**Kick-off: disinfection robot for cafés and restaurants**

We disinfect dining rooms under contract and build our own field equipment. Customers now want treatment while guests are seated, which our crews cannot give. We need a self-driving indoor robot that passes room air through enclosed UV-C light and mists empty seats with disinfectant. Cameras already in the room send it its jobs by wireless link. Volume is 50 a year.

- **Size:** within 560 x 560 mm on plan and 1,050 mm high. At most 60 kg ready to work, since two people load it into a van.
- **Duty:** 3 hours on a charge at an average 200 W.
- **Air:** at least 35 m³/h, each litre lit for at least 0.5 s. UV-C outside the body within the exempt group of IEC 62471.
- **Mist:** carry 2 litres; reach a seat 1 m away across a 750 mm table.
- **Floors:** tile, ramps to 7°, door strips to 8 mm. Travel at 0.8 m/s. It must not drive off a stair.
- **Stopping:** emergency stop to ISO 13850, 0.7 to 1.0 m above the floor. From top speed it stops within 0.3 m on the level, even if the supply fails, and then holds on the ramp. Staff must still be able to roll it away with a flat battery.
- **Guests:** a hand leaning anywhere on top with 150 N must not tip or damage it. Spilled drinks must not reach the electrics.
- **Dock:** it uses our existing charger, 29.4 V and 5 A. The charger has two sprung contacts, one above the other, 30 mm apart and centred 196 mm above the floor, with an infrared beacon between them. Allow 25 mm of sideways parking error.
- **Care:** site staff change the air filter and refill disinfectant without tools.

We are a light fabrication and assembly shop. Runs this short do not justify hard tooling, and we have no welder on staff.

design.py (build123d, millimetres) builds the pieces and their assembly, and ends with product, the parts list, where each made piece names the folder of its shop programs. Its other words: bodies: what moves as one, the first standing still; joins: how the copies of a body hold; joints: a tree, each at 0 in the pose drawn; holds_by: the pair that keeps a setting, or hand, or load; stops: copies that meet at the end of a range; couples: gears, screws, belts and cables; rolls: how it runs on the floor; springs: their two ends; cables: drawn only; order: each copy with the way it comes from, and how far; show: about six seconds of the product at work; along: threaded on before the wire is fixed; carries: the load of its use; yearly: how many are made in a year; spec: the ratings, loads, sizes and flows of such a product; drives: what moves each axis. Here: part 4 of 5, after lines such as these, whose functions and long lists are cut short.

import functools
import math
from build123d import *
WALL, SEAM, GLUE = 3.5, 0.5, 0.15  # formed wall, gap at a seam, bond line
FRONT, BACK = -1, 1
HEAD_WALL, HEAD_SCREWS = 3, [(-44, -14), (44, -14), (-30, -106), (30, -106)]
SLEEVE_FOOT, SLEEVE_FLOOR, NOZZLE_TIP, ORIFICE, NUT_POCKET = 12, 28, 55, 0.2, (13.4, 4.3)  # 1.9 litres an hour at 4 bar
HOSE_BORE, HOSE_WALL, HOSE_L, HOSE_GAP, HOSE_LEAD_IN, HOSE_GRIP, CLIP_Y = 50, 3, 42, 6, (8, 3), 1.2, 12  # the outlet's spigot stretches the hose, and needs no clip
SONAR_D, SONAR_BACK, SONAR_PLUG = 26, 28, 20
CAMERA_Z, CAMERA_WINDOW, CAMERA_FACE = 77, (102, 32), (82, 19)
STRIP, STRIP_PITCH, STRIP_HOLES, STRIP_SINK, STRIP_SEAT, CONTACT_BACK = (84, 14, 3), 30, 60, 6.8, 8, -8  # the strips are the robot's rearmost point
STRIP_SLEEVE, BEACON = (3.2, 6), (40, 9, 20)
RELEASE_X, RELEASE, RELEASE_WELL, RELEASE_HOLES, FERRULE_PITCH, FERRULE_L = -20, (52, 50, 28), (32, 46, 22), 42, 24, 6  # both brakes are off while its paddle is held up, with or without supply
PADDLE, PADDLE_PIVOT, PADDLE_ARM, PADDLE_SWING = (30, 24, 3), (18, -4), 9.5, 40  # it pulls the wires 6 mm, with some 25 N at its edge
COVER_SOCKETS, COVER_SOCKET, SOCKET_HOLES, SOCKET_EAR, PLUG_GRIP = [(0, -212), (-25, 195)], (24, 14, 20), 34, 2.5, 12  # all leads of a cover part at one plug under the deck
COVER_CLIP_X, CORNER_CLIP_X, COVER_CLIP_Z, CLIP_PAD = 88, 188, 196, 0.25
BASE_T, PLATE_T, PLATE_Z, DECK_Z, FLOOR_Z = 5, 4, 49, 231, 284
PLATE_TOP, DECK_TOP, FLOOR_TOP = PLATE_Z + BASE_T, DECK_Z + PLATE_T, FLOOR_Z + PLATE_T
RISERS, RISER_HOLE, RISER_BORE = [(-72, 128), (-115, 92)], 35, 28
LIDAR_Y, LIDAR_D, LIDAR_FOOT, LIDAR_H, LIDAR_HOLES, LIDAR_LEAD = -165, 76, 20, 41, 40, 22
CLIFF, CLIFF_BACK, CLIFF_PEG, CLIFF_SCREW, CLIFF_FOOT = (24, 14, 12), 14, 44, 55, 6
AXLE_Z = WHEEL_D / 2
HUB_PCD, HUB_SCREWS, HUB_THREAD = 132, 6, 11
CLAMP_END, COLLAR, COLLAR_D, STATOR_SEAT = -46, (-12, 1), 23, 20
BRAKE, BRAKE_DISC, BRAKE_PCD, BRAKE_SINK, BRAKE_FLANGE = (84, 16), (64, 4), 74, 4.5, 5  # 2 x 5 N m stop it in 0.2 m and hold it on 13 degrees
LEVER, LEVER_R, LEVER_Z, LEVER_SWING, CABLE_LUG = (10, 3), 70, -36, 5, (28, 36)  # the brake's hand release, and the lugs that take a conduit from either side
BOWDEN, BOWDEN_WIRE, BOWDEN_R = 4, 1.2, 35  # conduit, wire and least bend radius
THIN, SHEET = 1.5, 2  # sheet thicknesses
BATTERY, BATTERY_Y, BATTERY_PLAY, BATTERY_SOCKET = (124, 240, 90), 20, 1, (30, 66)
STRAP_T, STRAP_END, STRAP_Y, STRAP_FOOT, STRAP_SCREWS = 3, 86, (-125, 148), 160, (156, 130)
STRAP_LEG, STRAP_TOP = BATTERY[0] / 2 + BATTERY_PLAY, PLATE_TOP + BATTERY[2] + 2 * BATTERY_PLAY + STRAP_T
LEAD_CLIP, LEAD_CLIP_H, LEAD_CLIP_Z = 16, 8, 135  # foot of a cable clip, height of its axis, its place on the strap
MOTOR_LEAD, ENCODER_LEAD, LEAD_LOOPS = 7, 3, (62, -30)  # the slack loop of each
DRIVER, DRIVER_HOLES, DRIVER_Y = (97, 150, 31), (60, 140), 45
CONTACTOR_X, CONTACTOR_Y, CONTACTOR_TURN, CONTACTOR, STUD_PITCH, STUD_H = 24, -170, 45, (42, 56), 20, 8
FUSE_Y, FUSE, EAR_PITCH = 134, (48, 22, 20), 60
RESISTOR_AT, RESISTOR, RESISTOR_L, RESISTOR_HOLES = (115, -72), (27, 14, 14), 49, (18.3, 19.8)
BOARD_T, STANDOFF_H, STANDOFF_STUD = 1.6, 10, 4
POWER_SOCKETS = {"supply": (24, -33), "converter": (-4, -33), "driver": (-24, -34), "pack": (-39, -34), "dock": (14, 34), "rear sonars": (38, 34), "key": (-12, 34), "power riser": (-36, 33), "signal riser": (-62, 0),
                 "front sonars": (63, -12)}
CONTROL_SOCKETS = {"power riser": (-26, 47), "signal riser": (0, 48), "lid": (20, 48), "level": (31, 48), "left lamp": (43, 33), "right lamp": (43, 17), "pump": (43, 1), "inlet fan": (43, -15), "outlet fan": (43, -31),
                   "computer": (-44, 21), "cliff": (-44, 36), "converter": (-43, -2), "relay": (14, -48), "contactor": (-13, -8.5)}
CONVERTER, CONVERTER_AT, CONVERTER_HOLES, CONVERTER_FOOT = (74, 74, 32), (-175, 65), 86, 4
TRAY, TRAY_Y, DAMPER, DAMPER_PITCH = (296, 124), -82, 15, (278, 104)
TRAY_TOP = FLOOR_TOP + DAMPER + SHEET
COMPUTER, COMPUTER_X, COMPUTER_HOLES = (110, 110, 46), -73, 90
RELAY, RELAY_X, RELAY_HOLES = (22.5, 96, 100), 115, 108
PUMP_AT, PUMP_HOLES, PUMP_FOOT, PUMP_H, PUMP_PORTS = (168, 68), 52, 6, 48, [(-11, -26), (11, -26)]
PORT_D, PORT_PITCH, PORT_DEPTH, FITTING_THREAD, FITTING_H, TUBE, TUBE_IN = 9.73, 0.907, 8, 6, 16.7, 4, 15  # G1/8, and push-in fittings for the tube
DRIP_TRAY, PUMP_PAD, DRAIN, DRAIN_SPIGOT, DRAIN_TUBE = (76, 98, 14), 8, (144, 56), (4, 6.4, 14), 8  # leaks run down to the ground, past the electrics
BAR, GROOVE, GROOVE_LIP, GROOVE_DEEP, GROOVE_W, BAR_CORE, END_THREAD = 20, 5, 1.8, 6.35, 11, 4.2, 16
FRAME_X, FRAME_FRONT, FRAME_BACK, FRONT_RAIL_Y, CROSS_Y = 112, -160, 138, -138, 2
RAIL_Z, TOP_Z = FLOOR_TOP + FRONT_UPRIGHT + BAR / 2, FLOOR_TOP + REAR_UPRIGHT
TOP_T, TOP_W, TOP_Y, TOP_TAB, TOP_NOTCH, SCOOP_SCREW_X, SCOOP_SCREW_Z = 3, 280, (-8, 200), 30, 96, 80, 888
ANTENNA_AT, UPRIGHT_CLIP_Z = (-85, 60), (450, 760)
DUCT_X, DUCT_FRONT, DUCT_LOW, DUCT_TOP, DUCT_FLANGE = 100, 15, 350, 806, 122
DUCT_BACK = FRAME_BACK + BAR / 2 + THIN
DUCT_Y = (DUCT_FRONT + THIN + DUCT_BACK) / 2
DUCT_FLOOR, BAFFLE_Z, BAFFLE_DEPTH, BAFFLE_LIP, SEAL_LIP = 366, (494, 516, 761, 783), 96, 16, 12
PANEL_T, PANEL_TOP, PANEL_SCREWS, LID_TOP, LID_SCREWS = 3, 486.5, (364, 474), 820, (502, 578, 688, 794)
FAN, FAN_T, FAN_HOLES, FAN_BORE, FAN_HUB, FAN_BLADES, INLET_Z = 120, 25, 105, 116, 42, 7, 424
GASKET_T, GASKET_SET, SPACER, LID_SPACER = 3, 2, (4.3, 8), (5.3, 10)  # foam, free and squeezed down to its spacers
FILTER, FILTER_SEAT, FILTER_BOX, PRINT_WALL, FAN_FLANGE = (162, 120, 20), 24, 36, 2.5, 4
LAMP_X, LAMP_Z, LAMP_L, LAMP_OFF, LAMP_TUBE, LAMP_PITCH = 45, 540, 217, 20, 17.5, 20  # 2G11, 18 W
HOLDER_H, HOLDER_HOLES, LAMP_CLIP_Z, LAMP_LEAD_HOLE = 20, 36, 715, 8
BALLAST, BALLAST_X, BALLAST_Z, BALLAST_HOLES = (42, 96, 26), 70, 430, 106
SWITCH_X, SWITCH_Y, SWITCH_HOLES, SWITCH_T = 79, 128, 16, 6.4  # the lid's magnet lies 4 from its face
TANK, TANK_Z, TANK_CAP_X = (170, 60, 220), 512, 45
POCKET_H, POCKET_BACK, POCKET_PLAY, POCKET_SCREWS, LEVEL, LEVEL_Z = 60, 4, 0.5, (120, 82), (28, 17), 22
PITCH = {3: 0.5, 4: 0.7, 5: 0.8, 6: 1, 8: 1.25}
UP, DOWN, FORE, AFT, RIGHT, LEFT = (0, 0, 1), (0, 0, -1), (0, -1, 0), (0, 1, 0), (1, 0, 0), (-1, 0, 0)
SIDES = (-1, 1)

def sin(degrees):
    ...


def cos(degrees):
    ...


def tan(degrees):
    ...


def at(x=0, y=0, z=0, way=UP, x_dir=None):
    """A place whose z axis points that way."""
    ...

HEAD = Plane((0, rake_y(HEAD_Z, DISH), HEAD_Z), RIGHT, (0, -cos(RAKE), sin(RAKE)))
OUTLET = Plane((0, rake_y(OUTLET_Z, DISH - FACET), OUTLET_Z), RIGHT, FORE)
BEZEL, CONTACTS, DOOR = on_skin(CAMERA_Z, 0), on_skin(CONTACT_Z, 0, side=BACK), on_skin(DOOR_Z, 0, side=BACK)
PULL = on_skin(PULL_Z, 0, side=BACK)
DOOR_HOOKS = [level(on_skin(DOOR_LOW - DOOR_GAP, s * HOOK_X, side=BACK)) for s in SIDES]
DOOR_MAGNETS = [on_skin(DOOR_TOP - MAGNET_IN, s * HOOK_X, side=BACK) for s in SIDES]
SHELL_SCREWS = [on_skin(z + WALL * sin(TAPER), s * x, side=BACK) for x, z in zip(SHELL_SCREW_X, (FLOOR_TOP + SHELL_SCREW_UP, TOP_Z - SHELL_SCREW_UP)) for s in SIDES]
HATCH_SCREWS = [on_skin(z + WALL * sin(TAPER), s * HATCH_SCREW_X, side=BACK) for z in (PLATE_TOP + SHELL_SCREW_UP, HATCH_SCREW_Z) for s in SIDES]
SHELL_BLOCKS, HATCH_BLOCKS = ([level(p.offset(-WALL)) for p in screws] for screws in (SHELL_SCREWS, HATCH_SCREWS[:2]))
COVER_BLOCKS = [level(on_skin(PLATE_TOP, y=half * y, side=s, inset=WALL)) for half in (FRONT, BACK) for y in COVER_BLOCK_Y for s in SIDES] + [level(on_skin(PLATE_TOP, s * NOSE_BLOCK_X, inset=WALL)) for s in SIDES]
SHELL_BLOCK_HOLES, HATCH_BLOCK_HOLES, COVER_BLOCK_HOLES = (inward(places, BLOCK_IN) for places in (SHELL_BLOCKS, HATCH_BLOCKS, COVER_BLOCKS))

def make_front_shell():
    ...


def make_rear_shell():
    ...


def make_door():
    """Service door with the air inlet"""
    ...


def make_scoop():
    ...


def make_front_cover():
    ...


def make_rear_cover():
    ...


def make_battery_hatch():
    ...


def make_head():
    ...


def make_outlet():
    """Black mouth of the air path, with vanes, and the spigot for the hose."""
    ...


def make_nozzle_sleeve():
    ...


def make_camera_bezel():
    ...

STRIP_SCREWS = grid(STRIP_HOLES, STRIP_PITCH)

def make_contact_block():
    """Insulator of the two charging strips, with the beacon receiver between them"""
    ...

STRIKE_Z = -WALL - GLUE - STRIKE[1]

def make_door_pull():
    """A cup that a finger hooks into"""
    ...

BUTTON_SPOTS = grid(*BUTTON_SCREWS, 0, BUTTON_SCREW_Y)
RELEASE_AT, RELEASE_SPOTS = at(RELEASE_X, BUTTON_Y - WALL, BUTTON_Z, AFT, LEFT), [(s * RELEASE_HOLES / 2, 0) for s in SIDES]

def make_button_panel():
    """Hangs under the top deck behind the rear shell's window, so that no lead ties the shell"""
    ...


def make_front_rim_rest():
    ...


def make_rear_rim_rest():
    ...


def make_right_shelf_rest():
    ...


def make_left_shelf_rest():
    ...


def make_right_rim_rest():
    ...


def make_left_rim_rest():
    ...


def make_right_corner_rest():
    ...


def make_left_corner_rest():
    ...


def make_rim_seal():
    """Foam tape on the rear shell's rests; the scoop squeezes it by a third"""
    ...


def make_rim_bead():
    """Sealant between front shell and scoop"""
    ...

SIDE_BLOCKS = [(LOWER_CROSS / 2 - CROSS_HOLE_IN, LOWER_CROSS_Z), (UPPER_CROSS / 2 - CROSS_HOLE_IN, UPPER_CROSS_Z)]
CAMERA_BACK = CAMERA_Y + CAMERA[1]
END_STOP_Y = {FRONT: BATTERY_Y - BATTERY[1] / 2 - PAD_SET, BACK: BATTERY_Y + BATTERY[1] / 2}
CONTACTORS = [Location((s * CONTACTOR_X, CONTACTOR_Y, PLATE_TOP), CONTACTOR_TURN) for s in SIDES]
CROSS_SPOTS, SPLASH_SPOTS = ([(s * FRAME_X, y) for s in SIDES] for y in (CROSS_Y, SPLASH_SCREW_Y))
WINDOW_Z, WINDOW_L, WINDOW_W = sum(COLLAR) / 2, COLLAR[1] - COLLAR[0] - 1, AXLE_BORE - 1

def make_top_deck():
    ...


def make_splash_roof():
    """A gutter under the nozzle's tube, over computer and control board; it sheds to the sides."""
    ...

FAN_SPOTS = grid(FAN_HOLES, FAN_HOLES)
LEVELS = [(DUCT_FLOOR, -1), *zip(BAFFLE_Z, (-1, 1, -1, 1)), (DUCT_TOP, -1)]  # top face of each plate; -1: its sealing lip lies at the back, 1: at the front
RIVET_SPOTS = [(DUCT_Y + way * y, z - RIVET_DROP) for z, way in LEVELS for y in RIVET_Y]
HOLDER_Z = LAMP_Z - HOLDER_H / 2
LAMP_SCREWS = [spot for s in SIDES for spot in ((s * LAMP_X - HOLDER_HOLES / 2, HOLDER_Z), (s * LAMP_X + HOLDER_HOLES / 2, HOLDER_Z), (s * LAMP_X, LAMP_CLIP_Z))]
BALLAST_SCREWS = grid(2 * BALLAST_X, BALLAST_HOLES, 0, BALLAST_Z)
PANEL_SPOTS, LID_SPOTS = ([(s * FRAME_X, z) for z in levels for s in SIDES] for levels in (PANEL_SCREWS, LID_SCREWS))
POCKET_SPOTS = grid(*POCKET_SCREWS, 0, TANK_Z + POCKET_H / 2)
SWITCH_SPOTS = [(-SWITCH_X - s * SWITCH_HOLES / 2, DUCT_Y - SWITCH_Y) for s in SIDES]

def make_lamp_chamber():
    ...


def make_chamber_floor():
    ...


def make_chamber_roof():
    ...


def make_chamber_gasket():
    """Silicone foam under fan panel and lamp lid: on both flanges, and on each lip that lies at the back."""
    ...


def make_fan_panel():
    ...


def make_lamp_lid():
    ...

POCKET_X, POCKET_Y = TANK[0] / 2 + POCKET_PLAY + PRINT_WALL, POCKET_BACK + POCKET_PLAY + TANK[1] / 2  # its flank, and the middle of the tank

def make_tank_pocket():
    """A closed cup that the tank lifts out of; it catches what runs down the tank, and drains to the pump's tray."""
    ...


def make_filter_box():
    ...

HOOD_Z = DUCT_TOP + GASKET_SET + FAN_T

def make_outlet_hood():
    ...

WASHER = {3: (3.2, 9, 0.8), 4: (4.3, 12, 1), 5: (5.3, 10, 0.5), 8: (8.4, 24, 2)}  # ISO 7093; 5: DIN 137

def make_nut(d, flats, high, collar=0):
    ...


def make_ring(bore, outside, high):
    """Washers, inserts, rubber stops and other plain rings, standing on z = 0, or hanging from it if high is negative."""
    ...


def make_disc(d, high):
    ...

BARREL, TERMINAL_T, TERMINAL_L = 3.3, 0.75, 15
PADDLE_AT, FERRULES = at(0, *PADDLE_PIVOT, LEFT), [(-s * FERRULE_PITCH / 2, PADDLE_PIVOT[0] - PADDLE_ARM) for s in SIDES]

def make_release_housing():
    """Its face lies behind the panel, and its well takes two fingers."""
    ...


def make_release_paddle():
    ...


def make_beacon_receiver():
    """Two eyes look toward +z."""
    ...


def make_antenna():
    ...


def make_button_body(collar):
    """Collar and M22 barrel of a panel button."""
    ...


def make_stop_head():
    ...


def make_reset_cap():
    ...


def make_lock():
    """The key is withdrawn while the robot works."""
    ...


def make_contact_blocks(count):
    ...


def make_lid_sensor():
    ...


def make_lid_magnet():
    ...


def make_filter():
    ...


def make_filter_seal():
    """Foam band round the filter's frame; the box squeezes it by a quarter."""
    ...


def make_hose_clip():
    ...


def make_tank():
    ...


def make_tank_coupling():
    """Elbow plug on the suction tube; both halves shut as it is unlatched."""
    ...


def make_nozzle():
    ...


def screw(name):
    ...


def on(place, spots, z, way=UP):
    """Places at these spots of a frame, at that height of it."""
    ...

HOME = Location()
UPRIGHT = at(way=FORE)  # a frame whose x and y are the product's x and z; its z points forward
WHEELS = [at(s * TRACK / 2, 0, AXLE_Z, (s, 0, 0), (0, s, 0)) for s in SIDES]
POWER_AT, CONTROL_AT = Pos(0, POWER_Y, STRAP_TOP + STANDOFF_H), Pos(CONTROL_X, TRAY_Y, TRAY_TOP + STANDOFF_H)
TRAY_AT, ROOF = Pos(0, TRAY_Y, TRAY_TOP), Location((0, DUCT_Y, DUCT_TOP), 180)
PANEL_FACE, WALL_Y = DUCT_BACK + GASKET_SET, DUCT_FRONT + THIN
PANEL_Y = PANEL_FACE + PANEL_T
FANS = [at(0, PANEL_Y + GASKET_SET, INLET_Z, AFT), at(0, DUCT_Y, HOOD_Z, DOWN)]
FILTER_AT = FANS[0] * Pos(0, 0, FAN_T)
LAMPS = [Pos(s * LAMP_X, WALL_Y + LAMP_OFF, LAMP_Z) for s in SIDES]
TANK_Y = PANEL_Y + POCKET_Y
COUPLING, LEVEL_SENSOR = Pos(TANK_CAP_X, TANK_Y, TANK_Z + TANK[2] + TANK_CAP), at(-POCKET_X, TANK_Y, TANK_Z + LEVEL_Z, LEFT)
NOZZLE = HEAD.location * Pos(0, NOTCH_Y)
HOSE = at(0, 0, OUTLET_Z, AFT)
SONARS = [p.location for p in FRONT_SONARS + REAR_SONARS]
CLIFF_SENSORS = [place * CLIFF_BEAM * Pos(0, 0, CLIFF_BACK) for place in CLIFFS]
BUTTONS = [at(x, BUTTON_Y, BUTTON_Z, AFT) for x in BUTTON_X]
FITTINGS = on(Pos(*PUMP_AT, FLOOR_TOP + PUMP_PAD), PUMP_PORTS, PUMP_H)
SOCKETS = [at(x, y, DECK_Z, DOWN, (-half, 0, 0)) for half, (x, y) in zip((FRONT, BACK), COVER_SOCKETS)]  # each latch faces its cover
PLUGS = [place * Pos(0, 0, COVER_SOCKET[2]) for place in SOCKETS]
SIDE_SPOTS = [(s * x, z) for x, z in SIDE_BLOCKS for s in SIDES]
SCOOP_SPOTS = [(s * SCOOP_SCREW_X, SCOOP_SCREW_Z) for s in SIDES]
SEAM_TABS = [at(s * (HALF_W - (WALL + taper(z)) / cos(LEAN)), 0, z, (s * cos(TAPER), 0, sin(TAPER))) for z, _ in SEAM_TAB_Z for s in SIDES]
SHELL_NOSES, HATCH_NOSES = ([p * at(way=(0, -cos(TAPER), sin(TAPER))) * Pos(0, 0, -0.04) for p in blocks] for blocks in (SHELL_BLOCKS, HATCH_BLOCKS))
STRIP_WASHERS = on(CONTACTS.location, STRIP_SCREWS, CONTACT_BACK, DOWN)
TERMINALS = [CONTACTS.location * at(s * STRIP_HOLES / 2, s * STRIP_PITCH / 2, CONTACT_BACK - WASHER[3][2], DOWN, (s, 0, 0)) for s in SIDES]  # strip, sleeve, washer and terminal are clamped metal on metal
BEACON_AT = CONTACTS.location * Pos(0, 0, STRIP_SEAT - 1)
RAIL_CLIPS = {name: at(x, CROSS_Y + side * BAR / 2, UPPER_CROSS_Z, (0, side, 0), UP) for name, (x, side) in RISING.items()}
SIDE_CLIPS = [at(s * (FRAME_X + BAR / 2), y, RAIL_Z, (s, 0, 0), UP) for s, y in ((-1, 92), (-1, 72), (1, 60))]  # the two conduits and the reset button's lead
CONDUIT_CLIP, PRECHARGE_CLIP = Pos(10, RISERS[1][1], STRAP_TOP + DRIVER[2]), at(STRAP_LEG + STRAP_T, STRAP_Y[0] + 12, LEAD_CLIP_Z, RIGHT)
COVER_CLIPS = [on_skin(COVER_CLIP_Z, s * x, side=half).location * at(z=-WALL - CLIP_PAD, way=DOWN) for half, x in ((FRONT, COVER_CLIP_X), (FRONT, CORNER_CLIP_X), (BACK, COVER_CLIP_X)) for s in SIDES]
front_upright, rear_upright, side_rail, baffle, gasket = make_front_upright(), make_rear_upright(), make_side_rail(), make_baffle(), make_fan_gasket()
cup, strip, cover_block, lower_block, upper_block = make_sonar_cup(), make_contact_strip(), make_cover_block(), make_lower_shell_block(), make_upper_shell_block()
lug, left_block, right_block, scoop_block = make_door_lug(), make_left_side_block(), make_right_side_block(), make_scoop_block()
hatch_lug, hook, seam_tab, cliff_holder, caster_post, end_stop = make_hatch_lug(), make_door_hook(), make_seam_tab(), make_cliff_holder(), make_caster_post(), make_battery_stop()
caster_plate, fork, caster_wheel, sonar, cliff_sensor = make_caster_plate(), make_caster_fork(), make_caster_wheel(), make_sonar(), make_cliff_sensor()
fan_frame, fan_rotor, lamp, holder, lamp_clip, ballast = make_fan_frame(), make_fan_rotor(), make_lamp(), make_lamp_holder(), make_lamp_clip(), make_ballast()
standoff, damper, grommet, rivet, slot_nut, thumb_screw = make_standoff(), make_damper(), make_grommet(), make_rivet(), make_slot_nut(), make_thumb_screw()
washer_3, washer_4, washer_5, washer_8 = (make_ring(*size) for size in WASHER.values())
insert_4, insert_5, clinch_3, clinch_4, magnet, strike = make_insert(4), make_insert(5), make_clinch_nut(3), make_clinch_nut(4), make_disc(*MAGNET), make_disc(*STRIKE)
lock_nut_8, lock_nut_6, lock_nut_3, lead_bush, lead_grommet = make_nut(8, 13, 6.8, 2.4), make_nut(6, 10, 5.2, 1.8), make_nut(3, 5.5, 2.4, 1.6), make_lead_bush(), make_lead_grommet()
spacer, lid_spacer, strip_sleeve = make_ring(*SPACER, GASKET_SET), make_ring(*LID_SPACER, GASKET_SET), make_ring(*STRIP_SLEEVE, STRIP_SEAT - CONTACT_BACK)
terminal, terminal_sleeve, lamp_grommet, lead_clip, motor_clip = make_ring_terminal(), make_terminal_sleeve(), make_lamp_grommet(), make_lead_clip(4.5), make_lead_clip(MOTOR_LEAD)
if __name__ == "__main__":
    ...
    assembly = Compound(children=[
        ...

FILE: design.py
        Pos(0, 0, RAIL_Z + BAR / 2) * make_splash_roof(),  # Splash roof-1
        *[place * washer_5 for place in on(HOME, SPLASH_SPOTS, RAIL_Z + BAR / 2 + SHEET)],  # Roof washer
        *[place * screw("Roof screw") for place in on(HOME, SPLASH_SPOTS, RAIL_Z + BAR / 2 + SHEET + WASHER[5][2])],  # Roof screw
        *[place * screw("Groove screw") for place in on(UPRIGHT, PANEL_SPOTS + LID_SPOTS, -PANEL_Y, DOWN)],  # Groove screw
        Pos(0, 0, TOP_Z) * make_top_deck(),  # Top deck-1
        Pos(*ANTENNA_AT, TOP_Z + TOP_T) * make_antenna(),  # Antenna-1
        HOME * make_lamp_chamber(),  # Lamp chamber-1
        Location((0, DUCT_Y, DUCT_FLOOR), 180) * make_chamber_floor(),  # Chamber floor-1
        *[Location((0, DUCT_Y, z), 90 - 90 * way) * baffle for z, way in LEVELS[1:-1]],  # Baffle
        ROOF * make_chamber_roof(),  # Chamber roof-1
        *[at(s * DUCT_X, y, z, (s, 0, 0)) * rivet for s in SIDES for y, z in RIVET_SPOTS],  # Chamber rivet
        *[at(s * LAMP_X, DUCT_FRONT, HOLDER_Z, FORE) * lamp_grommet for s in SIDES],  # Lamp grommet
        *[place * holder for place in LAMPS],  # Lamp holder
        *[place * Pos(0, 0, LAMP_CLIP_Z - LAMP_Z) * lamp_clip for place in LAMPS],  # Lamp clip
        *[place * screw("Lamp screw") for place in on(UPRIGHT, LAMP_SCREWS, -DUCT_FRONT)],  # Lamp screw
        *[place * lamp for place in LAMPS],  # UV-C lamp
        *[at(s * BALLAST_X, DUCT_FRONT, BALLAST_Z, FORE) * ballast for s in SIDES],  # Ballast
        *[place * clinch_3 for place in on(UPRIGHT, BALLAST_SCREWS, -WALL_Y, DOWN)],  # Ballast nut
        *[place * screw("Ballast screw") for place in on(UPRIGHT, BALLAST_SCREWS, 2 - DUCT_FRONT)],  # Ballast screw
        Pos(SWITCH_X, SWITCH_Y, DUCT_TOP) * make_lid_sensor(),  # Lid sensor-1
        at(SWITCH_X, PANEL_FACE, DUCT_TOP + 5, FORE) * make_lid_magnet(),  # Lid magnet-1
        *[place * screw("Switch screw") for place in on(ROOF, SWITCH_SPOTS, SWITCH_T / 2)],  # Switch screw
        *[place * lock_nut_3 for place in on(ROOF, SWITCH_SPOTS, -THIN, DOWN)],  # Switch nut
        at(0, DUCT_BACK + GASKET_T, 0, FORE) * make_chamber_gasket(),  # Chamber gasket-1
        *[place * lid_spacer for place in on(UPRIGHT, PANEL_SPOTS + LID_SPOTS, -PANEL_FACE)],  # Lid spacer
        at(0, PANEL_Y, 0, FORE) * make_fan_panel(),  # Fan panel-1
        *[place * gasket for place in (at(0, PANEL_Y, INLET_Z, AFT), ROOF)],  # Fan gasket
        *[place * spacer for place in on(FANS[0], FAN_SPOTS, -GASKET_SET) + on(ROOF, FAN_SPOTS, 0)],  # Fan spacer
        *[place * fan_frame for place in FANS],  # Fan frame
        *[place * fan_rotor for place in FANS],  # Fan rotor
        *[place * clinch_4 for place in on(FANS[0], FAN_SPOTS, -GASKET_SET - PANEL_T, DOWN) + on(ROOF, FAN_SPOTS, -THIN, DOWN)],  # Fan nut
        *[place * screw("Fan screw") for place in on(FILTER_AT, FAN_SPOTS, FAN_FLANGE) + on(FANS[1], FAN_SPOTS, -FAN_FLANGE, DOWN)],  # Fan screw
        FILTER_AT * make_filter_box(),  # Filter box-1
        FILTER_AT * Pos(0, 0, FILTER_SEAT) * make_filter(),  # Filter-1
        FILTER_AT * Pos(0, 0, FILTER_SEAT) * make_filter_seal(),  # Filter seal-1
        Pos(0, DUCT_Y, HOOD_Z) * make_outlet_hood(),  # Outlet hood-1
        HOSE * Pos(0, 0, -HOSE_L / 2) * make_ring(HOSE_BORE, HOSE_BORE + 2 * HOSE_WALL, HOSE_L),  # Hose-1
        HOSE * Pos(0, 0, CLIP_Y) * make_hose_clip(),  # Hose clip-1
        at(0, PANEL_Y, 0, FORE) * make_lamp_lid(),  # Lamp lid-1
        Pos(0, PANEL_Y, TANK_Z) * make_tank_pocket(),  # Tank pocket-1
        *[place * clinch_4 for place in on(UPRIGHT, POCKET_SPOTS, -PANEL_FACE)],  # Pocket nut
        *[place * screw("Pocket screw") for place in on(UPRIGHT, POCKET_SPOTS, -PANEL_Y - POCKET_BACK, DOWN)],  # Pocket screw
        LEVEL_SENSOR * make_disc(*LEVEL),  # Level sensor-1
        Pos(0, TANK_Y, TANK_Z) * make_tank(),  # Tank-1
        COUPLING * make_tank_coupling(),  # Tank coupling-1
        HOME * make_front_shell(),  # Front shell-1
        HOME * make_front_rim_rest(),  # Front rim rest-1
        HOME * make_left_shelf_rest(),  # Left shelf rest-1
        HOME * make_right_shelf_rest(),  # Right shelf rest-1
        HOME * make_left_rim_rest(),  # Left rim rest-1
        HOME * make_right_rim_rest(),  # Right rim rest-1
        *[place * seam_tab for place in SEAM_TABS],  # Seam tab
        *[Pos(-x, CROSS_Y - BAR / 2, z) * left_block for x, z in SIDE_BLOCKS],  # Left side block
        *[Pos(x, CROSS_Y - BAR / 2, z) * right_block for x, z in SIDE_BLOCKS],  # Right side block
        *[place * insert_5 for place in on(UPRIGHT, SIDE_SPOTS, BAR / 2 - CROSS_Y, DOWN)],  # Side insert
        *[place * screw("Side screw") for place in on(UPRIGHT, SIDE_SPOTS, -BAR / 2 - CROSS_Y, DOWN)],  # Side screw
        HOME * make_scoop(),  # Scoop-1
        HOME * make_rim_bead(),  # Rim bead-1
        *[Pos(x, TOP_Y[0], z) * scoop_block for x, z in SCOOP_SPOTS],  # Scoop block
        *[place * insert_4 for place in on(UPRIGHT, SCOOP_SPOTS, -TOP_Y[0], DOWN)],  # Scoop insert
        *[place * screw("Top screw") for place in on(HOME, SHELL_BLOCK_HOLES[2:] + BUTTON_SPOTS, TOP_Z + TOP_T) + on(UPRIGHT, SCOOP_SPOTS, -TOP_Y[0] - TOP_T, DOWN)],  # Top screw
        HEAD.location * make_head(),  # Head-1
        *[place * insert_4 for place in on(HEAD.location, HEAD_SCREWS, 0, DOWN)],  # Head insert
        *[place * screw("Head screw") for place in on(HEAD.location, HEAD_SCREWS, -WALL, DOWN)],  # Head screw
        OUTLET.location * make_outlet(),  # Outlet-1
        NOZZLE * make_nozzle_sleeve(),  # Nozzle sleeve-1
        NOZZLE * make_nozzle(),  # Nozzle-1
        NOZZLE * at(z=SLEEVE_FOOT, way=DOWN) * make_nut(8, 13, 4),  # Nozzle nut-1
        HOME * make_rear_shell(),  # Rear shell-1
        HOME * make_rear_rim_rest(),  # Rear rim rest-1
        HOME * make_left_corner_rest(),  # Left corner rest-1
        HOME * make_right_corner_rest(),  # Right corner rest-1
        HOME * make_rim_seal(),  # Rim seal-1
        *[place * lower_block for place in SHELL_BLOCKS[:2] + HATCH_BLOCKS],  # Lower shell block
        *[place * upper_block for place in SHELL_BLOCKS[2:]],  # Upper shell block
        *[place * insert_4 for place in on(HOME, SHELL_BLOCK_HOLES[:2], FLOOR_TOP, DOWN) + on(HOME, SHELL_BLOCK_HOLES[2:], TOP_Z) + SHELL_NOSES],  # Shell insert
        *[plane.location * washer_4 for plane in SHELL_SCREWS + HATCH_SCREWS],  # Shell washer
        *[plane.offset(WASHER[4][2]).location * screw("Shell screw") for plane in SHELL_SCREWS + HATCH_SCREWS],  # Shell screw
        *[plane.location * lug for plane in DOOR_MAGNETS],  # Door lug
        *[plane.location * at(z=STRIKE_Z, way=DOWN) * magnet for plane in DOOR_MAGNETS],  # Door magnet
        HOME * make_door(),  # Door-1
        *[plane.offset(STRIKE_Z).location * strike for plane in DOOR_MAGNETS],  # Door strike
        *[place * hook for place in DOOR_HOOKS],  # Door hook
        PULL.location * make_door_pull(),  # Door pull-1
        HOME * make_button_panel(),  # Button panel-1
        *[place * insert_4 for place in on(HOME, BUTTON_SPOTS, TOP_Z)],  # Panel insert
        BUTTONS[0] * make_button_body(11),  # Stop button-1
        BUTTONS[0] * make_stop_head(),  # Stop head-1
        BUTTONS[0] * Pos(0, 0, -WALL - 0.1) * make_ring(22, 29, -6),  # Stop nut-1
        BUTTONS[0] * make_contact_blocks(2),  # Stop contacts-1
        BUTTONS[1] * make_button_body(9),  # Key switch-1
        BUTTONS[1] * make_lock(),  # Lock-1
        BUTTONS[1] * Pos(0, 0, -WALL - 0.1) * make_ring(22, 29, -6),  # Key switch nut-1
        BUTTONS[1] * make_contact_blocks(1),  # Key contacts-1
        BUTTONS[2] * make_button_body(9),  # Reset button-1
        BUTTONS[2] * make_reset_cap(),  # Reset cap-1
        BUTTONS[2] * Pos(0, 0, -WALL - 0.1) * make_ring(22, 29, -6),  # Reset nut-1
        BUTTONS[2] * make_contact_blocks(1),  # Reset contacts-1
        RELEASE_AT * make_release_housing(),  # Release housing-1
        RELEASE_AT * make_release_paddle(),  # Release paddle-1
        *[place * screw("Release screw") for place in on(RELEASE_AT, RELEASE_SPOTS, WALL)],  # Release screw
        HOME * make_front_cover(),  # Front cover-1
        HOME * make_rear_cover(),  # Rear cover-1
        HOME * make_battery_hatch(),  # Battery hatch-1
        *[plane.location * hatch_lug for plane in HATCH_SCREWS[2:]],  # Hatch lug
        *[place * insert_4 for place in on(HOME, HATCH_BLOCK_HOLES, PLATE_TOP, DOWN) + HATCH_NOSES + [p.offset(-WALL - 0.04).location for p in HATCH_SCREWS[2:]]],  # Hatch insert
        *[place * cover_block for place in COVER_BLOCKS],  # Cover block
        *[place * insert_4 for place in on(HOME, COVER_BLOCK_HOLES, PLATE_TOP, DOWN)],  # Cover insert
        *[place * screw("Block screw") for place in on(HOME, COVER_BLOCK_HOLES + HATCH_BLOCK_HOLES, PLATE_Z, DOWN) + on(HOME, SHELL_BLOCK_HOLES[:2], FLOOR_Z, DOWN)],  # Block screw
        *[place * cup for place in SONARS],  # Sonar cup
        *[place * sonar for place in SONARS],  # Sonar
        BEZEL.location * make_camera_bezel(),  # Camera bezel-1
        CONTACTS.location * make_contact_block(),  # Contact block-1
        BEACON_AT * make_beacon_receiver(),  # Beacon receiver-1
        *[place * strip for place in on(CONTACTS.location, [(0, s * STRIP_PITCH / 2) for s in SIDES], STRIP_SEAT)],  # Contact strip
        *[place * screw("Strip screw") for place in on(CONTACTS.location, STRIP_SCREWS, STRIP_SEAT + STRIP[2])],  # Strip screw
        *[place * strip_sleeve for place in on(CONTACTS.location, STRIP_SCREWS, CONTACT_BACK)],  # Strip sleeve
        *[place * washer_3 for place in STRIP_WASHERS],  # Strip washer
        *[place * terminal for place in TERMINALS],  # Ring terminal
        *[place * terminal_sleeve for place in TERMINALS],  # Terminal sleeve
        *[place * lock_nut_3 for place in on(CONTACTS.location, STRIP_SCREWS[1:3], CONTACT_BACK - WASHER[3][2], DOWN) + [t * Pos(0, 0, TERMINAL_T) for t in TERMINALS]],  # Strip nut
    ])


# ---------------------------------------------------------------- Cables

BEND, PLUG_H = 3.3, 10  # bend radius in diameters; height of a mated plug


def cable(d, *corners, finish="black rubber", rides=("chassis", 0), radius=None):
    """Straight runs between the corners, with round bends. rides: the body that carries the first so many corners."""
    path = [Vector(c) for c in corners]
    ways = [(b - a).normalized() for a, b in zip(path, path[1:])]
    through = [(0, path[0], ways[0])]
    for k, (a, b) in enumerate(zip(ways, ways[1:]), 1):
        back = (radius or BEND * d) * tan(a.get_angle(b) / 2)
        through += [(k, path[k] - a * back, a), (k, path[k] + b * back, b)]
    through.append((len(ways), path[-1], ways[-1]))
    return {"d": d, "finish": finish, "through": [[rides[0] if k < rides[1] else "chassis", list(p), list(way)] for k, p, way in through]}


def spot(place, x, y, z):
    return (place * Pos(x, y, z)).position


def over(start, z, *spots):
    """Corners: straight up or down from the start to that height, and level by way of the spots."""
    return [start, *[(x, y, z) for x, y, *_ in (start, *spots)]]


def arch(start, z, *spots):
    """The same, and straight up or down again to the last spot."""
    return [*over(start, z, *spots), spots[-1]]


POWER = {name: spot(POWER_AT, x, y, BOARD_T + PLUG_H) for name, (x, y) in POWER_SOCKETS.items()}
CONTROL = {name: spot(CONTROL_AT, x, y, BOARD_T + PLUG_H) for name, (x, y) in CONTROL_SOCKETS.items()}
PLUS, MINUS, PACK_CAN = (Vector(BATTERY_SOCKET[0] + x, END_STOP_Y[BACK] + 14, PLATE_TOP + BATTERY_SOCKET[1]) for x in (0, 12, -12))
FUSE_IN, FUSE_OUT = (Vector(x, FUSE_Y, STRAP_TOP + FUSE[2]) for x in (15, -15))
(CONTACTOR_IN, LINK_IN), (CONTACTOR_OUT, LINK_OUT) = ([spot(place, 0, s * STUD_PITCH / 2, CONTACTOR[1] + STUD_H) for s in (1, -1)] for place in CONTACTORS)
COILS = [place.position + (s * CONTACTOR[0] / 2, 0, 36) for s, place in zip(SIDES, CONTACTORS)]
MIRRORS = [place.position + (0, CONTACTOR[0] / 2, 36) for place in CONTACTORS]
DRIVER_TOP, DRIVER_Z, DRIVER_FRONT, DRIVER_BACK = STRAP_TOP + DRIVER[2], STRAP_TOP + 20, DRIVER_Y - 55, DRIVER_Y + 55
CONVERTER_IN, CONVERTER_OUT = (Vector(CONVERTER_AT[0] + 26, CONVERTER_AT[1] + y, FLOOR_TOP + CONVERTER[2]) for y in (20, -20))
LANES = {"converter": RISERS[0], **dict(zip(("power", "key", "signal", "brakes", "camera", "lidar"), [(RISERS[0][0] + 8.5 * cos(a), RISERS[0][1] + 8.5 * sin(a)) for a in range(20, 380, 60)])),
         **dict(zip(("right conduit", "second coil", "left conduit", "first coil"), [(RISERS[1][0] + 7 * cos(a), RISERS[1][1] + 7 * sin(a)) for a in range(0, 360, 90)]))}
UNDER_DECK, UNDER_DUCT, SOCKET_LEAD, SERVICE_LOOP, HATCH_LOOP = DECK_Z - 15, DUCT_LOW - 6, 6, 112, 172
HELD = {name: spot(place, 0, 0, LEAD_CLIP_H) for name, place in RAIL_CLIPS.items()}
COMPUTER_BACK, RELAY_BACK = TRAY_Y + COMPUTER[1] / 2, TRAY_Y + RELAY[1] / 2
RESET, RESET_HELD = spot(BUTTONS[2], 0, -14, -45.5), spot(SIDE_CLIPS[2], 0, 0, LEAD_CLIP_H)
SUCTION, DELIVERY = (spot(place, 0, 0, FITTING_H - TUBE_IN) for place in FITTINGS)
TANK_TUBE, POCKET_DRAIN = spot(COUPLING, 18, 0, 9), Vector(POCKET_X + DRAIN_SPIGOT[2], TANK_Y, TANK_Z + DRAIN_SPIGOT[0] / 2 + 0.5)
BEHIND_NOZZLE = spot(NOZZLE, 0, 0, -28)
BALLAST_Y, RED, CLEAR_TUBE = DUCT_FRONT - 18, "red rubber", "clear"
CLIFF_CHAIN = [CLIFF_SENSORS[k] for k in (1, 0, 2, 3)]
CLIFF_WAYS = [[], [(-160, -170), (-205, -80), (-214, -20), (-220, 108), (-165, 168)], []]


def wheel_leads(k):
    """Three phases with the Hall wires in one sheath, and the encoder's lead: through the axle, then in slack loops to their clips and the driver. The brake's lead arches over the carrier."""
    s, wheel, body = SIDES[k], WHEELS[k], f"{('left', 'right')[k]} carrier"
    gap, side, (motor_y, encoder_y), inside = s * (STRAP_LEG + STRAP_T + LEAD_CLIP_H), s * DRIVER[0] / 2, LEAD_LOOPS, WINDOW_Z + 3
    low, high, brake = AXLE_Z - 1.7, AXLE_Z + 3.6, spot(wheel, 0, BRAKE[0] / 2, CLAMP_END + 4)
    return [cable(MOTOR_LEAD, spot(wheel, 0, low - AXLE_Z, inside - 12), (gap, 0, low), (gap, motor_y, low), (gap, motor_y, DRIVER_Z), (side, motor_y, DRIVER_Z), rides=(body, 2)),
            *[cable(2.2, spot(wheel, x, 35, inside), spot(wheel, x, low - AXLE_Z, inside), spot(wheel, x, low - AXLE_Z, inside - 12), rides=(body, 3)) for x in (-3.3, -1.1, 1.1)],
            cable(ENCODER_LEAD, spot(wheel, 1.5, 25.5, inside - 3), spot(wheel, 0, high - AXLE_Z, inside - 3), (gap, 0, high), (gap, encoder_y, high), (gap, encoder_y, DRIVER_Z), (gap, 0, DRIVER_Z), (side, 0, DRIVER_Z), rides=(body, 3)),
            cable(3, *arch(brake, 208, (s * 42, DRIVER_FRONT + 6, DRIVER_TOP)), rides=(body, 2))]

def release_cable(k):
    """The conduit from a brake's lug through the second riser and up the frame to the handle, and the wire in it from lever to paddle."""
    s, name, high = SIDES[k], ("left", "right")[k], DRIVER_TOP + LEAD_CLIP_H
    tip, lug = (spot(WHEELS[k], s * x, LEVER_R, LEVER_Z) for x in (LEVER[0] / 2, CABLE_LUG[1]))
    end, nipple = (spot(RELEASE_AT, *FERRULES[k], z) for z in (-RELEASE[2] - FERRULE_L, PADDLE_PIVOT[1]))
    (x, y), held = LANES[f"{name} conduit"], spot(SIDE_CLIPS[k], 0, 0, LEAD_CLIP_H)
    low = [(lug.X, y, lug.Z), (STRAP_END, y, high), (x, y, high)] if s > 0 else [lug + (0, 12), (x, y, lug.Z)]
    conduit = cable(BOWDEN, lug, *low, (x, y, DUCT_FLOOR), *over(held - (0, 0, 60), end.Z, end - (0, 22)), end, rides=(f"{name} carrier", 2), radius=BOWDEN_R)
    return [conduit, {"d": BOWDEN_WIRE, "finish": "stainless steel", "through": [[f"{name} brake lever", list(tip), list(AFT)], *conduit["through"], ["paddle", list(nipple), list(AFT)]]}]


def precharge_lead(s, stud):
    end, held = Vector(RESISTOR_AT[0] + s * RESISTOR_L / 2, RESISTOR_AT[1], PLATE_TOP + RESISTOR[2] / 2), spot(PRECHARGE_CLIP, 0, 1.5 * s, LEAD_CLIP_H)
    return cable(2.5, end, *arch(end + (10 * s, 0), held.Z, held + (0, 14), held - (0, 20), stud), finish=RED)


def to_socket(k, x, start, *way, finish="black rubber"):
    """From the power board, close under the deck, to a cover's socket."""
    end, before = (spot(SOCKETS[k], x, -COVER_SOCKET[1] / 2 - y, SOCKET_LEAD) for y in (0, 14))
    return cable(3, *over(start, end.Z, *way, before), end, finish=finish)


def along_cover(start, z, clip, sonar):
    """Corners: from the start to that height, outward through a clip on the cover, and down into a sonar's socket."""
    ends = sorted((spot(clip, 14 * s, 0, LEAD_CLIP_H) for s in SIDES), key=lambda p: abs(p.X))
    below = [] if z == COVER_CLIP_Z else [ends[0]]
    return [*over(start, z, *below), *ends, *over(sonar_ports(sonar)[0], ends[1].Z)[::-1]]


def sonar_ports(k):
    """Bus in and bus out."""
    return sorted((spot(SONARS[k], 3.5 * s, SONAR_PLUG, 4 - SONAR_BACK) for s in SIDES), key=lambda p: abs(p.X))


def pin(k, x, y=0):
    return spot(PLUGS[k], 0, 0, PLUG_GRIP) + (x, y)


def dock_lead(terminal, finish):
    barrel, bend = spot(terminal, 9, 0, BARREL / 2), spot(terminal, 2 * TERMINAL_L, 0, BARREL / 2)
    return cable(3, barrel, *arch(bend, HATCH_LOOP - 14, pin(1, math.copysign(3, barrel.X), -3)), finish=finish)


def clipped(name, z):
    """Corners: upright through that clip on the cross rail, from 40 under it to that height."""
    return [HELD[name] - (0, 0, 40), (HELD[name].X, HELD[name].Y, z)]


def up_to_button(k, z):
    """Corners: up the rear upright through its clips, and round it to the back of that button."""
    side, end = math.copysign(1, BUTTONS[k].position.X), spot(BUTTONS[k], 0, 14, -45.5)
    x = side * (FRAME_X + BAR / 2 + LEAD_CLIP_H)
    return [(x, FRAME_BACK - 32, z), *over(Vector(x, FRAME_BACK, z), end.Z, (x, FRAME_BACK - 28), (side * 85, FRAME_BACK - 28), (end.X, FRAME_BACK + 4)), end]


# Pack, 21 to 29.4 V, 30 A: one plug > main fuse > power board, and > two contactors in series > motor driver > wheel leads (13 A each at peak). Its protection board reports volts, amperes and heat by CAN.
# The first contactor charges the driver through the resistor that bridges the second (1.3 A at most); the controller closes the second when the driver reports the pack's volts.
# The key switch feeds the power board's converters and wakes the 24 V converter.
# 24 V 6 A: power board, 10 A fuse > converter > control board > safety relay. Its first contact feeds, each through its own fuse and transistor, two ballasts (0.9 A, fuse 1.5), two fans (0.4 A, with speed signal, fuse 1),
#   the pump (0.4 A, fuse 1.5) and the second contactor's coil (0.2 A, fuse 0.5). A 2 A fuse feeds the relay itself and its second contact, for the first contactor's coil (0.2 A) and the driver's brake outputs (0.6 A each).
# 12 V 3 A: converter on the power board > power riser > control board > computer; the computer's USB feeds lidar and depth camera (5 V 0.5 A each).
# 5 V 1 A: converter on the power board > a 0.5 A fuse and a plug for each cover > RS-485 bus of sonars and beacon receiver; > power riser > control board, 0.5 A fuse > cliff sensors on the same bus, and level sensor.
#   The driver feeds its two encoders.
# Stop button: both contacts > safety relay, which drops both contactors, cuts lamps, fans and pump, and lets the brakes close; so do the key and a loss of supply.
# The reset button and both contactors' mirror contacts lie in the relay's feedback loop, so it cannot start again with one of them welded.
# The lid sensor carries only the coil (9 mA, fuse 0.25) of the lamps' relay; the controller reads it too, and shuts the lamps' transistors.
# Dock, 29.4 V 5 A: contact strips > rear cover's plug > fuse and diodes on the power board > pack, so the strips are dead until docked; a divider tells the controller that they touch.
# The rear cover's plug is reached through the battery hatch; the front cover's hangs on loops that let the cover stand 150 off.
# Liquid: tank > coupling > pump > nozzle, in 4 mm tube; the tank's pocket drains to the pump's tray, and that to the ground. The tubes are listed among the cables
CABLES = [
    cable(5, PLUS, *arch(PLUS + (0, 20), 190, FUSE_IN), finish=RED),
    cable(5, MINUS, *over(MINUS + (0, 20), DRIVER_Z, (MINUS.X, DRIVER_BACK + 10))),
    cable(3, PACK_CAN, *arch(PACK_CAN + (0, 30), 196, (-28, 60), POWER["pack"])),
    cable(5, *arch(FUSE_OUT, 202, CONTACTOR_IN), finish=RED),
    cable(5, *arch(LINK_IN, 140, LINK_OUT), finish=RED),
    precharge_lead(-1, CONTACTOR_OUT + (4, 0)), precharge_lead(1, LINK_OUT + (4, 0)),
    cable(5, *arch(CONTACTOR_OUT, 208, (36, DRIVER_FRONT, DRIVER_TOP)), finish=RED),
    cable(4, *arch(CONTACTOR_IN + (3, 0), 190, POWER["supply"] + (3.6, 0)), finish=RED),
    cable(4, *arch(Vector(24, DRIVER_FRONT, DRIVER_TOP), 196, POWER["supply"] - (3.6, 0))),
    cable(3, *arch(POWER["driver"], 192, (-20, DRIVER_FRONT, DRIVER_TOP))),
    *wheel_leads(0), *wheel_leads(1), *release_cable(0), *release_cable(1),
    to_socket(0, 0, POWER["front sonars"], (40, -175)), to_socket(1, -7, POWER["rear sonars"]), to_socket(1, 0, POWER["dock"] + (2.5, 0), finish=RED), to_socket(1, 7, POWER["dock"] - (2.5, 0)),
    *[cable(3, *along_cover(pin(0, 6 * s), SERVICE_LOOP, clip, k)) for s, clip, k in zip(SIDES, COVER_CLIPS, (2, 1))],
    *[cable(3, *along_cover(sonar_ports(a)[1], COVER_CLIP_Z, clip, b)) for clip, a, b in zip(COVER_CLIPS[2:], (2, 1), (3, 0))],
    dock_lead(TERMINALS[1], RED),
    dock_lead(TERMINALS[0], "black rubber"),
    cable(3, *along_cover(pin(1, -7, 3), HATCH_LOOP, COVER_CLIPS[4], 4)),
    cable(3, *arch(pin(1, 7, 3), HATCH_LOOP, spot(BEACON_AT, 0, 0, -BEACON[2] - 12)), spot(BEACON_AT, 0, 0, -BEACON[2])),
    cable(3, spot(BEACON_AT, -12, 0, -BEACON[2]), *along_cover(spot(BEACON_AT, -12, 0, -BEACON[2] - 16), COVER_CLIP_Z, COVER_CLIPS[5], 5)[1:]),
    cable(5, *over(POWER["converter"], 212, LANES["converter"]), *over(CONVERTER_IN, UNDER_DUCT - 4, LANES["converter"])[::-1]),
    cable(5, *arch(CONVERTER_OUT, UNDER_DUCT - 1, (-8, -8), CONTROL["converter"])),
    cable(5, *over(POWER["power riser"], 206, LANES["power"]), *over(CONTROL["power riser"], UNDER_DUCT, LANES["power"])[::-1]),
    cable(4, *over(POWER["signal riser"], 196, LANES["signal"]), *over(CONTROL["signal riser"], UNDER_DUCT - 3, (-85, 80), LANES["signal"])[::-1]),
    cable(3, *over(POWER["key"], 200, LANES["key"]), (*LANES["key"], 328), (-95, FRAME_BACK - 32, 328), *up_to_button(1, 328)),
    cable(4, *arch(Vector(-30, DRIVER_BACK, DRIVER_TOP), UNDER_DECK, (*LANES["brakes"], 330)), (RELAY_X, 30, 330), (RELAY_X, RELAY_BACK, 330)),
    cable(4, COILS[0], *arch(COILS[0] - (14, 0), UNDER_DECK - 3, (-86, -118), (-86, 55), (*LANES["first coil"], 310)), (40, 50, 310), (RELAY_X, 30, 320), (RELAY_X, RELAY_BACK, 320)),  # with the mirror contacts' cores
    cable(3, MIRRORS[0], MIRRORS[0] + (0, 14), MIRRORS[1] + (0, 14), MIRRORS[1]),
    cable(3, COILS[1], *over(COILS[1] + (12, 0), UNDER_DECK - 2, (0, -135), (-81, -60), (-81, LANES["second coil"][1]), LANES["second coil"]),
          *over(CONTROL["contactor"], 358, (LANES["second coil"][0], -30), LANES["second coil"])[::-1]),
    cable(4, (-38, CAMERA_BACK, CAMERA_Z), *arch(Vector(-38, CAMERA_BACK + 14, CAMERA_Z), UNDER_DECK + 3, (-72, -120), (*LANES["camera"], 322)), (LANES["camera"][0], COMPUTER_BACK, 322)),
    cable(4, *arch(Vector(0, LIDAR_Y, DECK_TOP), UNDER_DECK + 3, (-64, -100), (*LANES["lidar"], 316)), (LANES["lidar"][0], COMPUTER_BACK, 316)),
    cable(4, (RELAY_X, RELAY_BACK, UNDER_DUCT - 4), (RELAY_X, 30, UNDER_DUCT - 4), *up_to_button(0, UNDER_DUCT - 4)),
    cable(3, (RELAY_X, RELAY_BACK, DUCT_FLOOR), *over(Vector(RELAY_X, RESET_HELD.Y, DUCT_FLOOR), 500), *over(RESET_HELD - (0, 0, 40), RESET.Z, (60, FRAME_BACK), RESET - (0, 18)), RESET),
    cable(5, *arch(CONTROL["relay"], 404, (RELAY_X, TRAY_Y - 36, TRAY_TOP + RELAY[2] - 20))),
    cable(3, *over(CONTROL["computer"], 338, (COMPUTER_X + COMPUTER[0] / 2, CONTROL["computer"].Y))),
    cable(3, *over(CONTROL["cliff"], 420, (150, -120)), (150, -120, 345), spot(CLIFF_CHAIN[0], 30, 0, 32), spot(CLIFF_CHAIN[0], 6, 0, 32), spot(CLIFF_CHAIN[0], 6, 0, CLIFF[2])),
    *[cable(3, spot(a, -6, 0, CLIFF[2]), *over(spot(a, -6, 0, 32), spot(a, -6, 0, 32).Z, *way)[1:], spot(b, 6, 0, 32), spot(b, 6, 0, CLIFF[2])) for a, b, way in zip(CLIFF_CHAIN, CLIFF_CHAIN[1:], CLIFF_WAYS)],
    cable(3, (HELD["antenna"].X, COMPUTER_BACK, 330), *arch(Vector(HELD["antenna"].X, HELD["antenna"].Y, 330), 850, (*ANTENNA_AT, TOP_Z + TOP_T - 8))),
    *[cable(3, *arch(CONTROL[name], z, (s * BALLAST_X, BALLAST_Y, BALLAST_Z - BALLAST[1] / 2))) for s, name, z in ((-1, "left lamp", 362), (1, "right lamp", 368))],
    *[cable(4, *over(Vector(s * (BALLAST_X + 8), BALLAST_Y, BALLAST_Z + BALLAST[1] / 2), HOLDER_Z, (s * LAMP_X, BALLAST_Y), (s * LAMP_X, WALL_Y + 4)), finish="white rubber") for s in SIDES],
    cable(3, *arch(CONTROL["pump"], 412, (PUMP_AT[0], PUMP_AT[1] + 36, FLOOR_TOP + PUMP_PAD + 43))),
    cable(3, *arch(CONTROL["inlet fan"], UNDER_DUCT + 2, (97, -75), (97, 40), (30, PANEL_Y + 14, INLET_Z - FAN / 2))),
    cable(3, *over(CONTROL["outlet fan"], 420, HELD["outlet fan"]), *over(HELD["outlet fan"], HOOD_Z - 14, (HELD["outlet fan"].X, DUCT_Y - FAN / 2))[1:]),
    cable(3, *over(CONTROL["lid"], 500), *clipped("lid", DUCT_TOP + 2), (SWITCH_X, 60, DUCT_TOP + 2), (SWITCH_X, SWITCH_Y - 6, DUCT_TOP + 2)),
    cable(3, *over(CONTROL["level"], TANK_Z + LEVEL_Z, (-145, CONTROL["level"].Y), (-145, TANK_Y)), spot(LEVEL_SENSOR, 0, 0, LEVEL[1])),
    cable(TUBE, *over(SUCTION, 500), *clipped("suction", TANK_TUBE.Z), (145, TANK_Y - 30, TANK_TUBE.Z), (120, TANK_Y, TANK_TUBE.Z), TANK_TUBE, finish=CLEAR_TUBE),
    cable(TUBE, *over(DELIVERY, 500), *clipped("delivery", BEHIND_NOZZLE.Z), BEHIND_NOZZLE + (60, 0), BEHIND_NOZZLE, spot(NOZZLE, 0, 0, 3), finish=CLEAR_TUBE),
    cable(DRAIN_TUBE, POCKET_DRAIN, POCKET_DRAIN + (40, 0), (196, 104, 400), (196, 104, FLOOR_TOP + 2), finish=CLEAR_TUBE),
    cable(DRAIN_TUBE, (*DRAIN, FLOOR_TOP - DRAIN_SPIGOT[2]), (*DRAIN, PLATE_Z - 6), finish=CLEAR_TUBE),
]


# ---------------------------------------------------------------- Product

WHITE, BLACK, GREY, ZINC = "#f1f3f4 paint", "black plastic", "dark grey paint", "zinc steel"
ALUMINIUM, SHEET_ALUMINIUM, STEEL = "aluminium 6061-T6", "aluminium 5052-H32", "mild steel S235"
MOTOR, CASTER, LIDAR = "frameless outer-rotor motor 124 x 34, 24 V 150 W, 5 N m rated, 12 peak, with Hall sensors", "short-offset swivel castor, trail 22, top plate 77 x 67, 75 x 25 polyurethane, 75 kg", "lidar 76 x 41 on its brushless motor, 10 Hz, 5 V 2.5 W"
FAN_UNIT, FILTER_UNIT = "axial fan 120 x 120 x 25 with brushless motor, 24 V 9 W, 3600 rpm, 100 Pa, 190 m3/h", "pleated air filter 162 x 120 x 20 with foam band and pull tab"
STOP_UNIT, KEY_UNIT = "emergency stop button M22, 40 mm head, two NC contacts", "key switch M22, two positions, key free in both, one NO contact"
TERMINAL, BRAKE_UNIT = "crimp ring terminal M3, red, 0.5-1.5 mm2", "slim spring-applied disc brake 5 N m, 84 x 16, released by 24 V 15 W or by its hand release lever"
RESET_UNIT, RELEASE_UNIT = "push button M22, blue, one NO contact", "flush paddle handle with return spring, for two Bowden cables, 6 mm pull"
RIVET, BUSH = "blind rivet 3.2 x 6, aluminium, with its mandrel", "linear ball bush 12 x 21 x 30, standard, 410 N"


def made(material, finish, *names, **more):
    return {name: {"folder": name.lower().replace(" ", "_"), "material": material, "finish": finish, **more} for name in names}


def standard(size, *names):
    return {name: {"bought": size} for name in names}


def unit(name, material, finish, grams, *threads, **more):
    return {"bought": name, "material": material, "finish": finish, "grams": grams, **({"threads": list(threads)} if threads else {}), **more}


def thread(d, start, end, male=False, pitch=None):
    return {"male": male, "d": d, "pitch": pitch or PITCH[d], "from": list(start), "to": list(end)}


def tapped(d, spots, z0, z1):
    return [thread(d, (x, y, z0), (x, y, z1)) for x, y in spots]


def copies(name, last=1, first=1):
    return [f"{name}-{k}" for k in range(first, last + 1)]


def nth(name, k, each=1):
    """The copies that belong to the k-th of several like units."""
    return copies(name, k * each, (k - 1) * each + 1)


def joined(how, these, those):
    """Each of these with its share of those."""
    return [[a, those[k * len(those) // len(these)], how] for k, a in enumerate(these)]


def put(names, way=None, travel=40):
    return {"put": [names] if isinstance(names, str) else names, **({"from": list(way), "travel": travel} if way else {})}


def group(name, way, travel, *steps):
    """Built aside, then put in."""
    return [{"group": name, "steps": list(steps)}, put("@" + name, way, travel)]


def normal(place, sign=1):
    return tuple(Plane(place).z_dir * sign)


def wheel_unit(k):
    """Goes in, and comes out for service, from below."""
    out, inward = (SIDES[k - 1], 0, 0), (-SIDES[k - 1], 0, 0)
    return group(
        f"wheel {k}", DOWN, 150,
        put(nth("Axle", k)), put(nth("Key", k) + nth("Lead grommet", k), UP), put(nth("Lead bush", k), inward),
        *group(f"stator {k}", out, 60, put(nth("Stator", k)), put(nth("Encoder reader", k), inward), put(nth("Reader screw", k, 2), out)),
        *group(f"hub cover {k}", inward, 80, put(nth("Hub cover", k)), put(nth("Cover bearing inner ring", k) + nth("Cover bearing outer ring", k), out), put(nth("Shaft seal", k), inward), put(nth("Encoder ring", k), out)),
        *group(f"hub {k}", out, 70, put(nth("Hub", k)), put(nth("Hub bearing inner ring", k) + nth("Hub bearing outer ring", k), inward, 60), put(nth("Magnet ring", k), inward, 50),
               put(nth("Tyre", k), inward, 60), put(nth("Hub plug", k), out)),
        put(nth("Hub screw", k, HUB_SCREWS), inward),
        *group(f"brake {k}", inward, 70, put(nth("Brake flange", k)), put(nth("Brake", k) + nth("Brake disc", k) + nth("Brake lever", k), out), put(nth("Brake screw", k, 3), out))) + [put(nth("Clamp cap", k), DOWN, 90), put(nth("Clamp screw", k, 4), DOWN, 100)]


def suspension_unit(k):
    return group(f"suspension {k}", UP, 140, put(nth("Carrier", k)), put(nth("Upper bush", k, 2), UP), put(nth("Lower bush", k, 2), DOWN), put(nth("Guide shaft", k, 2), UP, 140),
                 put(nth("Upper stop", k, 2), UP, 60), put(nth("Lower stop", k, 2), DOWN))


def caster_unit(k):
    return group(f"caster {k}", UP, 120, put(nth("Caster bracket", k)), put(nth("Caster plate", k) + nth("Caster fork", k) + nth("Caster wheel", k), DOWN, 60), put(nth("Caster screw", k, 4), UP), *[{"put": nth("Caster nut", 2 * k + n, 2), "path": [[0, 0, -14], [12 * s, 0, 0], [0, 0, -100]]} for n, s in zip((-1, 0), SIDES)])


def fitted(name, k, insert, insert_way, way, travel=40):
    """A printed block, with its inserts set beforehand."""
    return group(f"{name} {k}", way, travel, put(nth(name, k)), *[put(n, w, 20) for n, w in zip(insert, insert_way)])


def cover_unit(half, cups, clips, *more):
    name = "Front cover" if half == FRONT else "Rear cover"
    return group(name, (0, half, 0), 280, put(name + "-1"), *[put(nth("Lead clip", k), normal(COVER_CLIPS[k - 16])) for k in clips],
                 *[step for k in cups for step in (put(nth("Sonar cup", k), normal(SONARS[k - 1], -1)), put(nth("Sonar", k), normal(SONARS[k - 1], -1)))], *more)


def tabs(*numbers):
    return [put(nth("Seam tab", k), normal(SEAM_TABS[k - 1], -1)) for k in numbers]


def skin_screws(planes, first):
    return [put(nth(name, k), normal(plane.location)) for k, plane in enumerate(planes, first) for name in ("Shell washer", "Shell screw")]


WHEEL_NAMES, FAN_NAMES = ("left", "right"), ("inlet fan", "outlet fan")  # left and right as seen from the front
CARRIED = {"Carrier": 1, "Clamp cap": 1, "Clamp screw": 4, "Upper bush": 2, "Lower bush": 2, "Axle": 1, "Key": 1, "Lead bush": 1, "Lead grommet": 1, "Stator": 1, "Encoder reader": 1, "Reader screw": 2, "Hub bearing inner ring": 1, "Cover bearing inner ring": 1,
           "Brake": 1, "Brake flange": 1, "Brake screw": 3}
TURNING = {"Hub": 1, "Hub cover": 1, "Hub screw": HUB_SCREWS, "Magnet ring": 1, "Encoder ring": 1, "Shaft seal": 1, "Hub plug": 1, "Tyre": 1, "Hub bearing outer ring": 1, "Cover bearing outer ring": 1, "Brake disc": 1}
BEHIND_HEAD = normal(HEAD.location, -1)
FRONT_RESTS, REAR_RESTS = ([f"{name} rest-1" for name in names] for names in (("Front rim", "Left shelf", "Right shelf", "Left rim", "Right rim"), ("Rear rim", "Left corner", "Right corner")))

ORDER = [
    put("Base plate-1"), put("Skirt-1", DOWN),
    put(copies("Caster post", 12), UP), *[step for k in range(1, 5) for step in caster_unit(k)], put(copies("Deck post", 8), UP), put(copies("Bracket screw", 12), DOWN, 80), put(copies("Bracket nut", 4), UP),
    put("Camera bracket-1", UP), put(copies("Camera foot screw", 2), UP), put("Depth camera-1", FORE), put(copies("Camera screw", 2), AFT, 12),
    *group("front stop", UP, 40, put("Battery stop-1"), put("Battery pad-1", AFT)), put(copies("Strap screw", 6, 5), UP),
    put(copies("Contactor", 2) + ["Precharge resistor-1"], UP), put(copies("Contactor screw", 4) + copies("Resistor screw", 2), UP, 80),
    put("Battery strap-1", UP, 180), put(copies("Strap screw", 4), UP, 140), put(["Motor lead clip-1", "Lead clip-1"], LEFT), put(["Motor lead clip-2", "Motor lead clip-3", "Lead clip-2"], RIGHT),
    put(["Motor driver-1", "Main fuse-1"] + copies("Standoff", 4), UP), put(copies("Driver screw", 4) + copies("Fuse screw", 2) + ["Lead clip-15"], UP), put("Power board-1", UP), put(copies("Board screw", 4), UP),
    *suspension_unit(1), *suspension_unit(2), put(copies("Guide screw", 4), DOWN), put(copies("Spring", 4), UP, 70),
    *[step for k in range(1, 11) for step in fitted("Cover block", k, nth("Cover insert", k), [DOWN], UP if k <= 8 else FORE)],
    *[step for k in (1, 2) for step in fitted("Lower shell block", k + 2, [f"Hatch insert-{k}", f"Hatch insert-{k + 2}"], [DOWN, normal(HATCH_NOSES[k - 1])], AFT)], put(copies("Block screw", 12), DOWN),
    *group("deck", UP, 40, put("Deck-1"), put(copies("Grommet", 2) + copies("Standoff", 12, 9), UP), put(["Lidar base-1", "Lidar rotor-1", "Lidar head-1"], UP), put(copies("Lidar screw", 4), DOWN),
           put(copies("Cover socket", 2), DOWN), put(copies("Socket screw", 4), DOWN), put(copies("Slot post", 4), UP), put(copies("Slot washer", 4), DOWN), put(copies("Slot screw", 4), DOWN)),
    put(copies("Guide screw", 8, 5) + copies("Post screw", 8), UP), put("Slot liner-1", UP, 60), put(copies("Liner washer", 4), UP), put(copies("Liner screw", 4), UP),
    *wheel_unit(1), *wheel_unit(2),
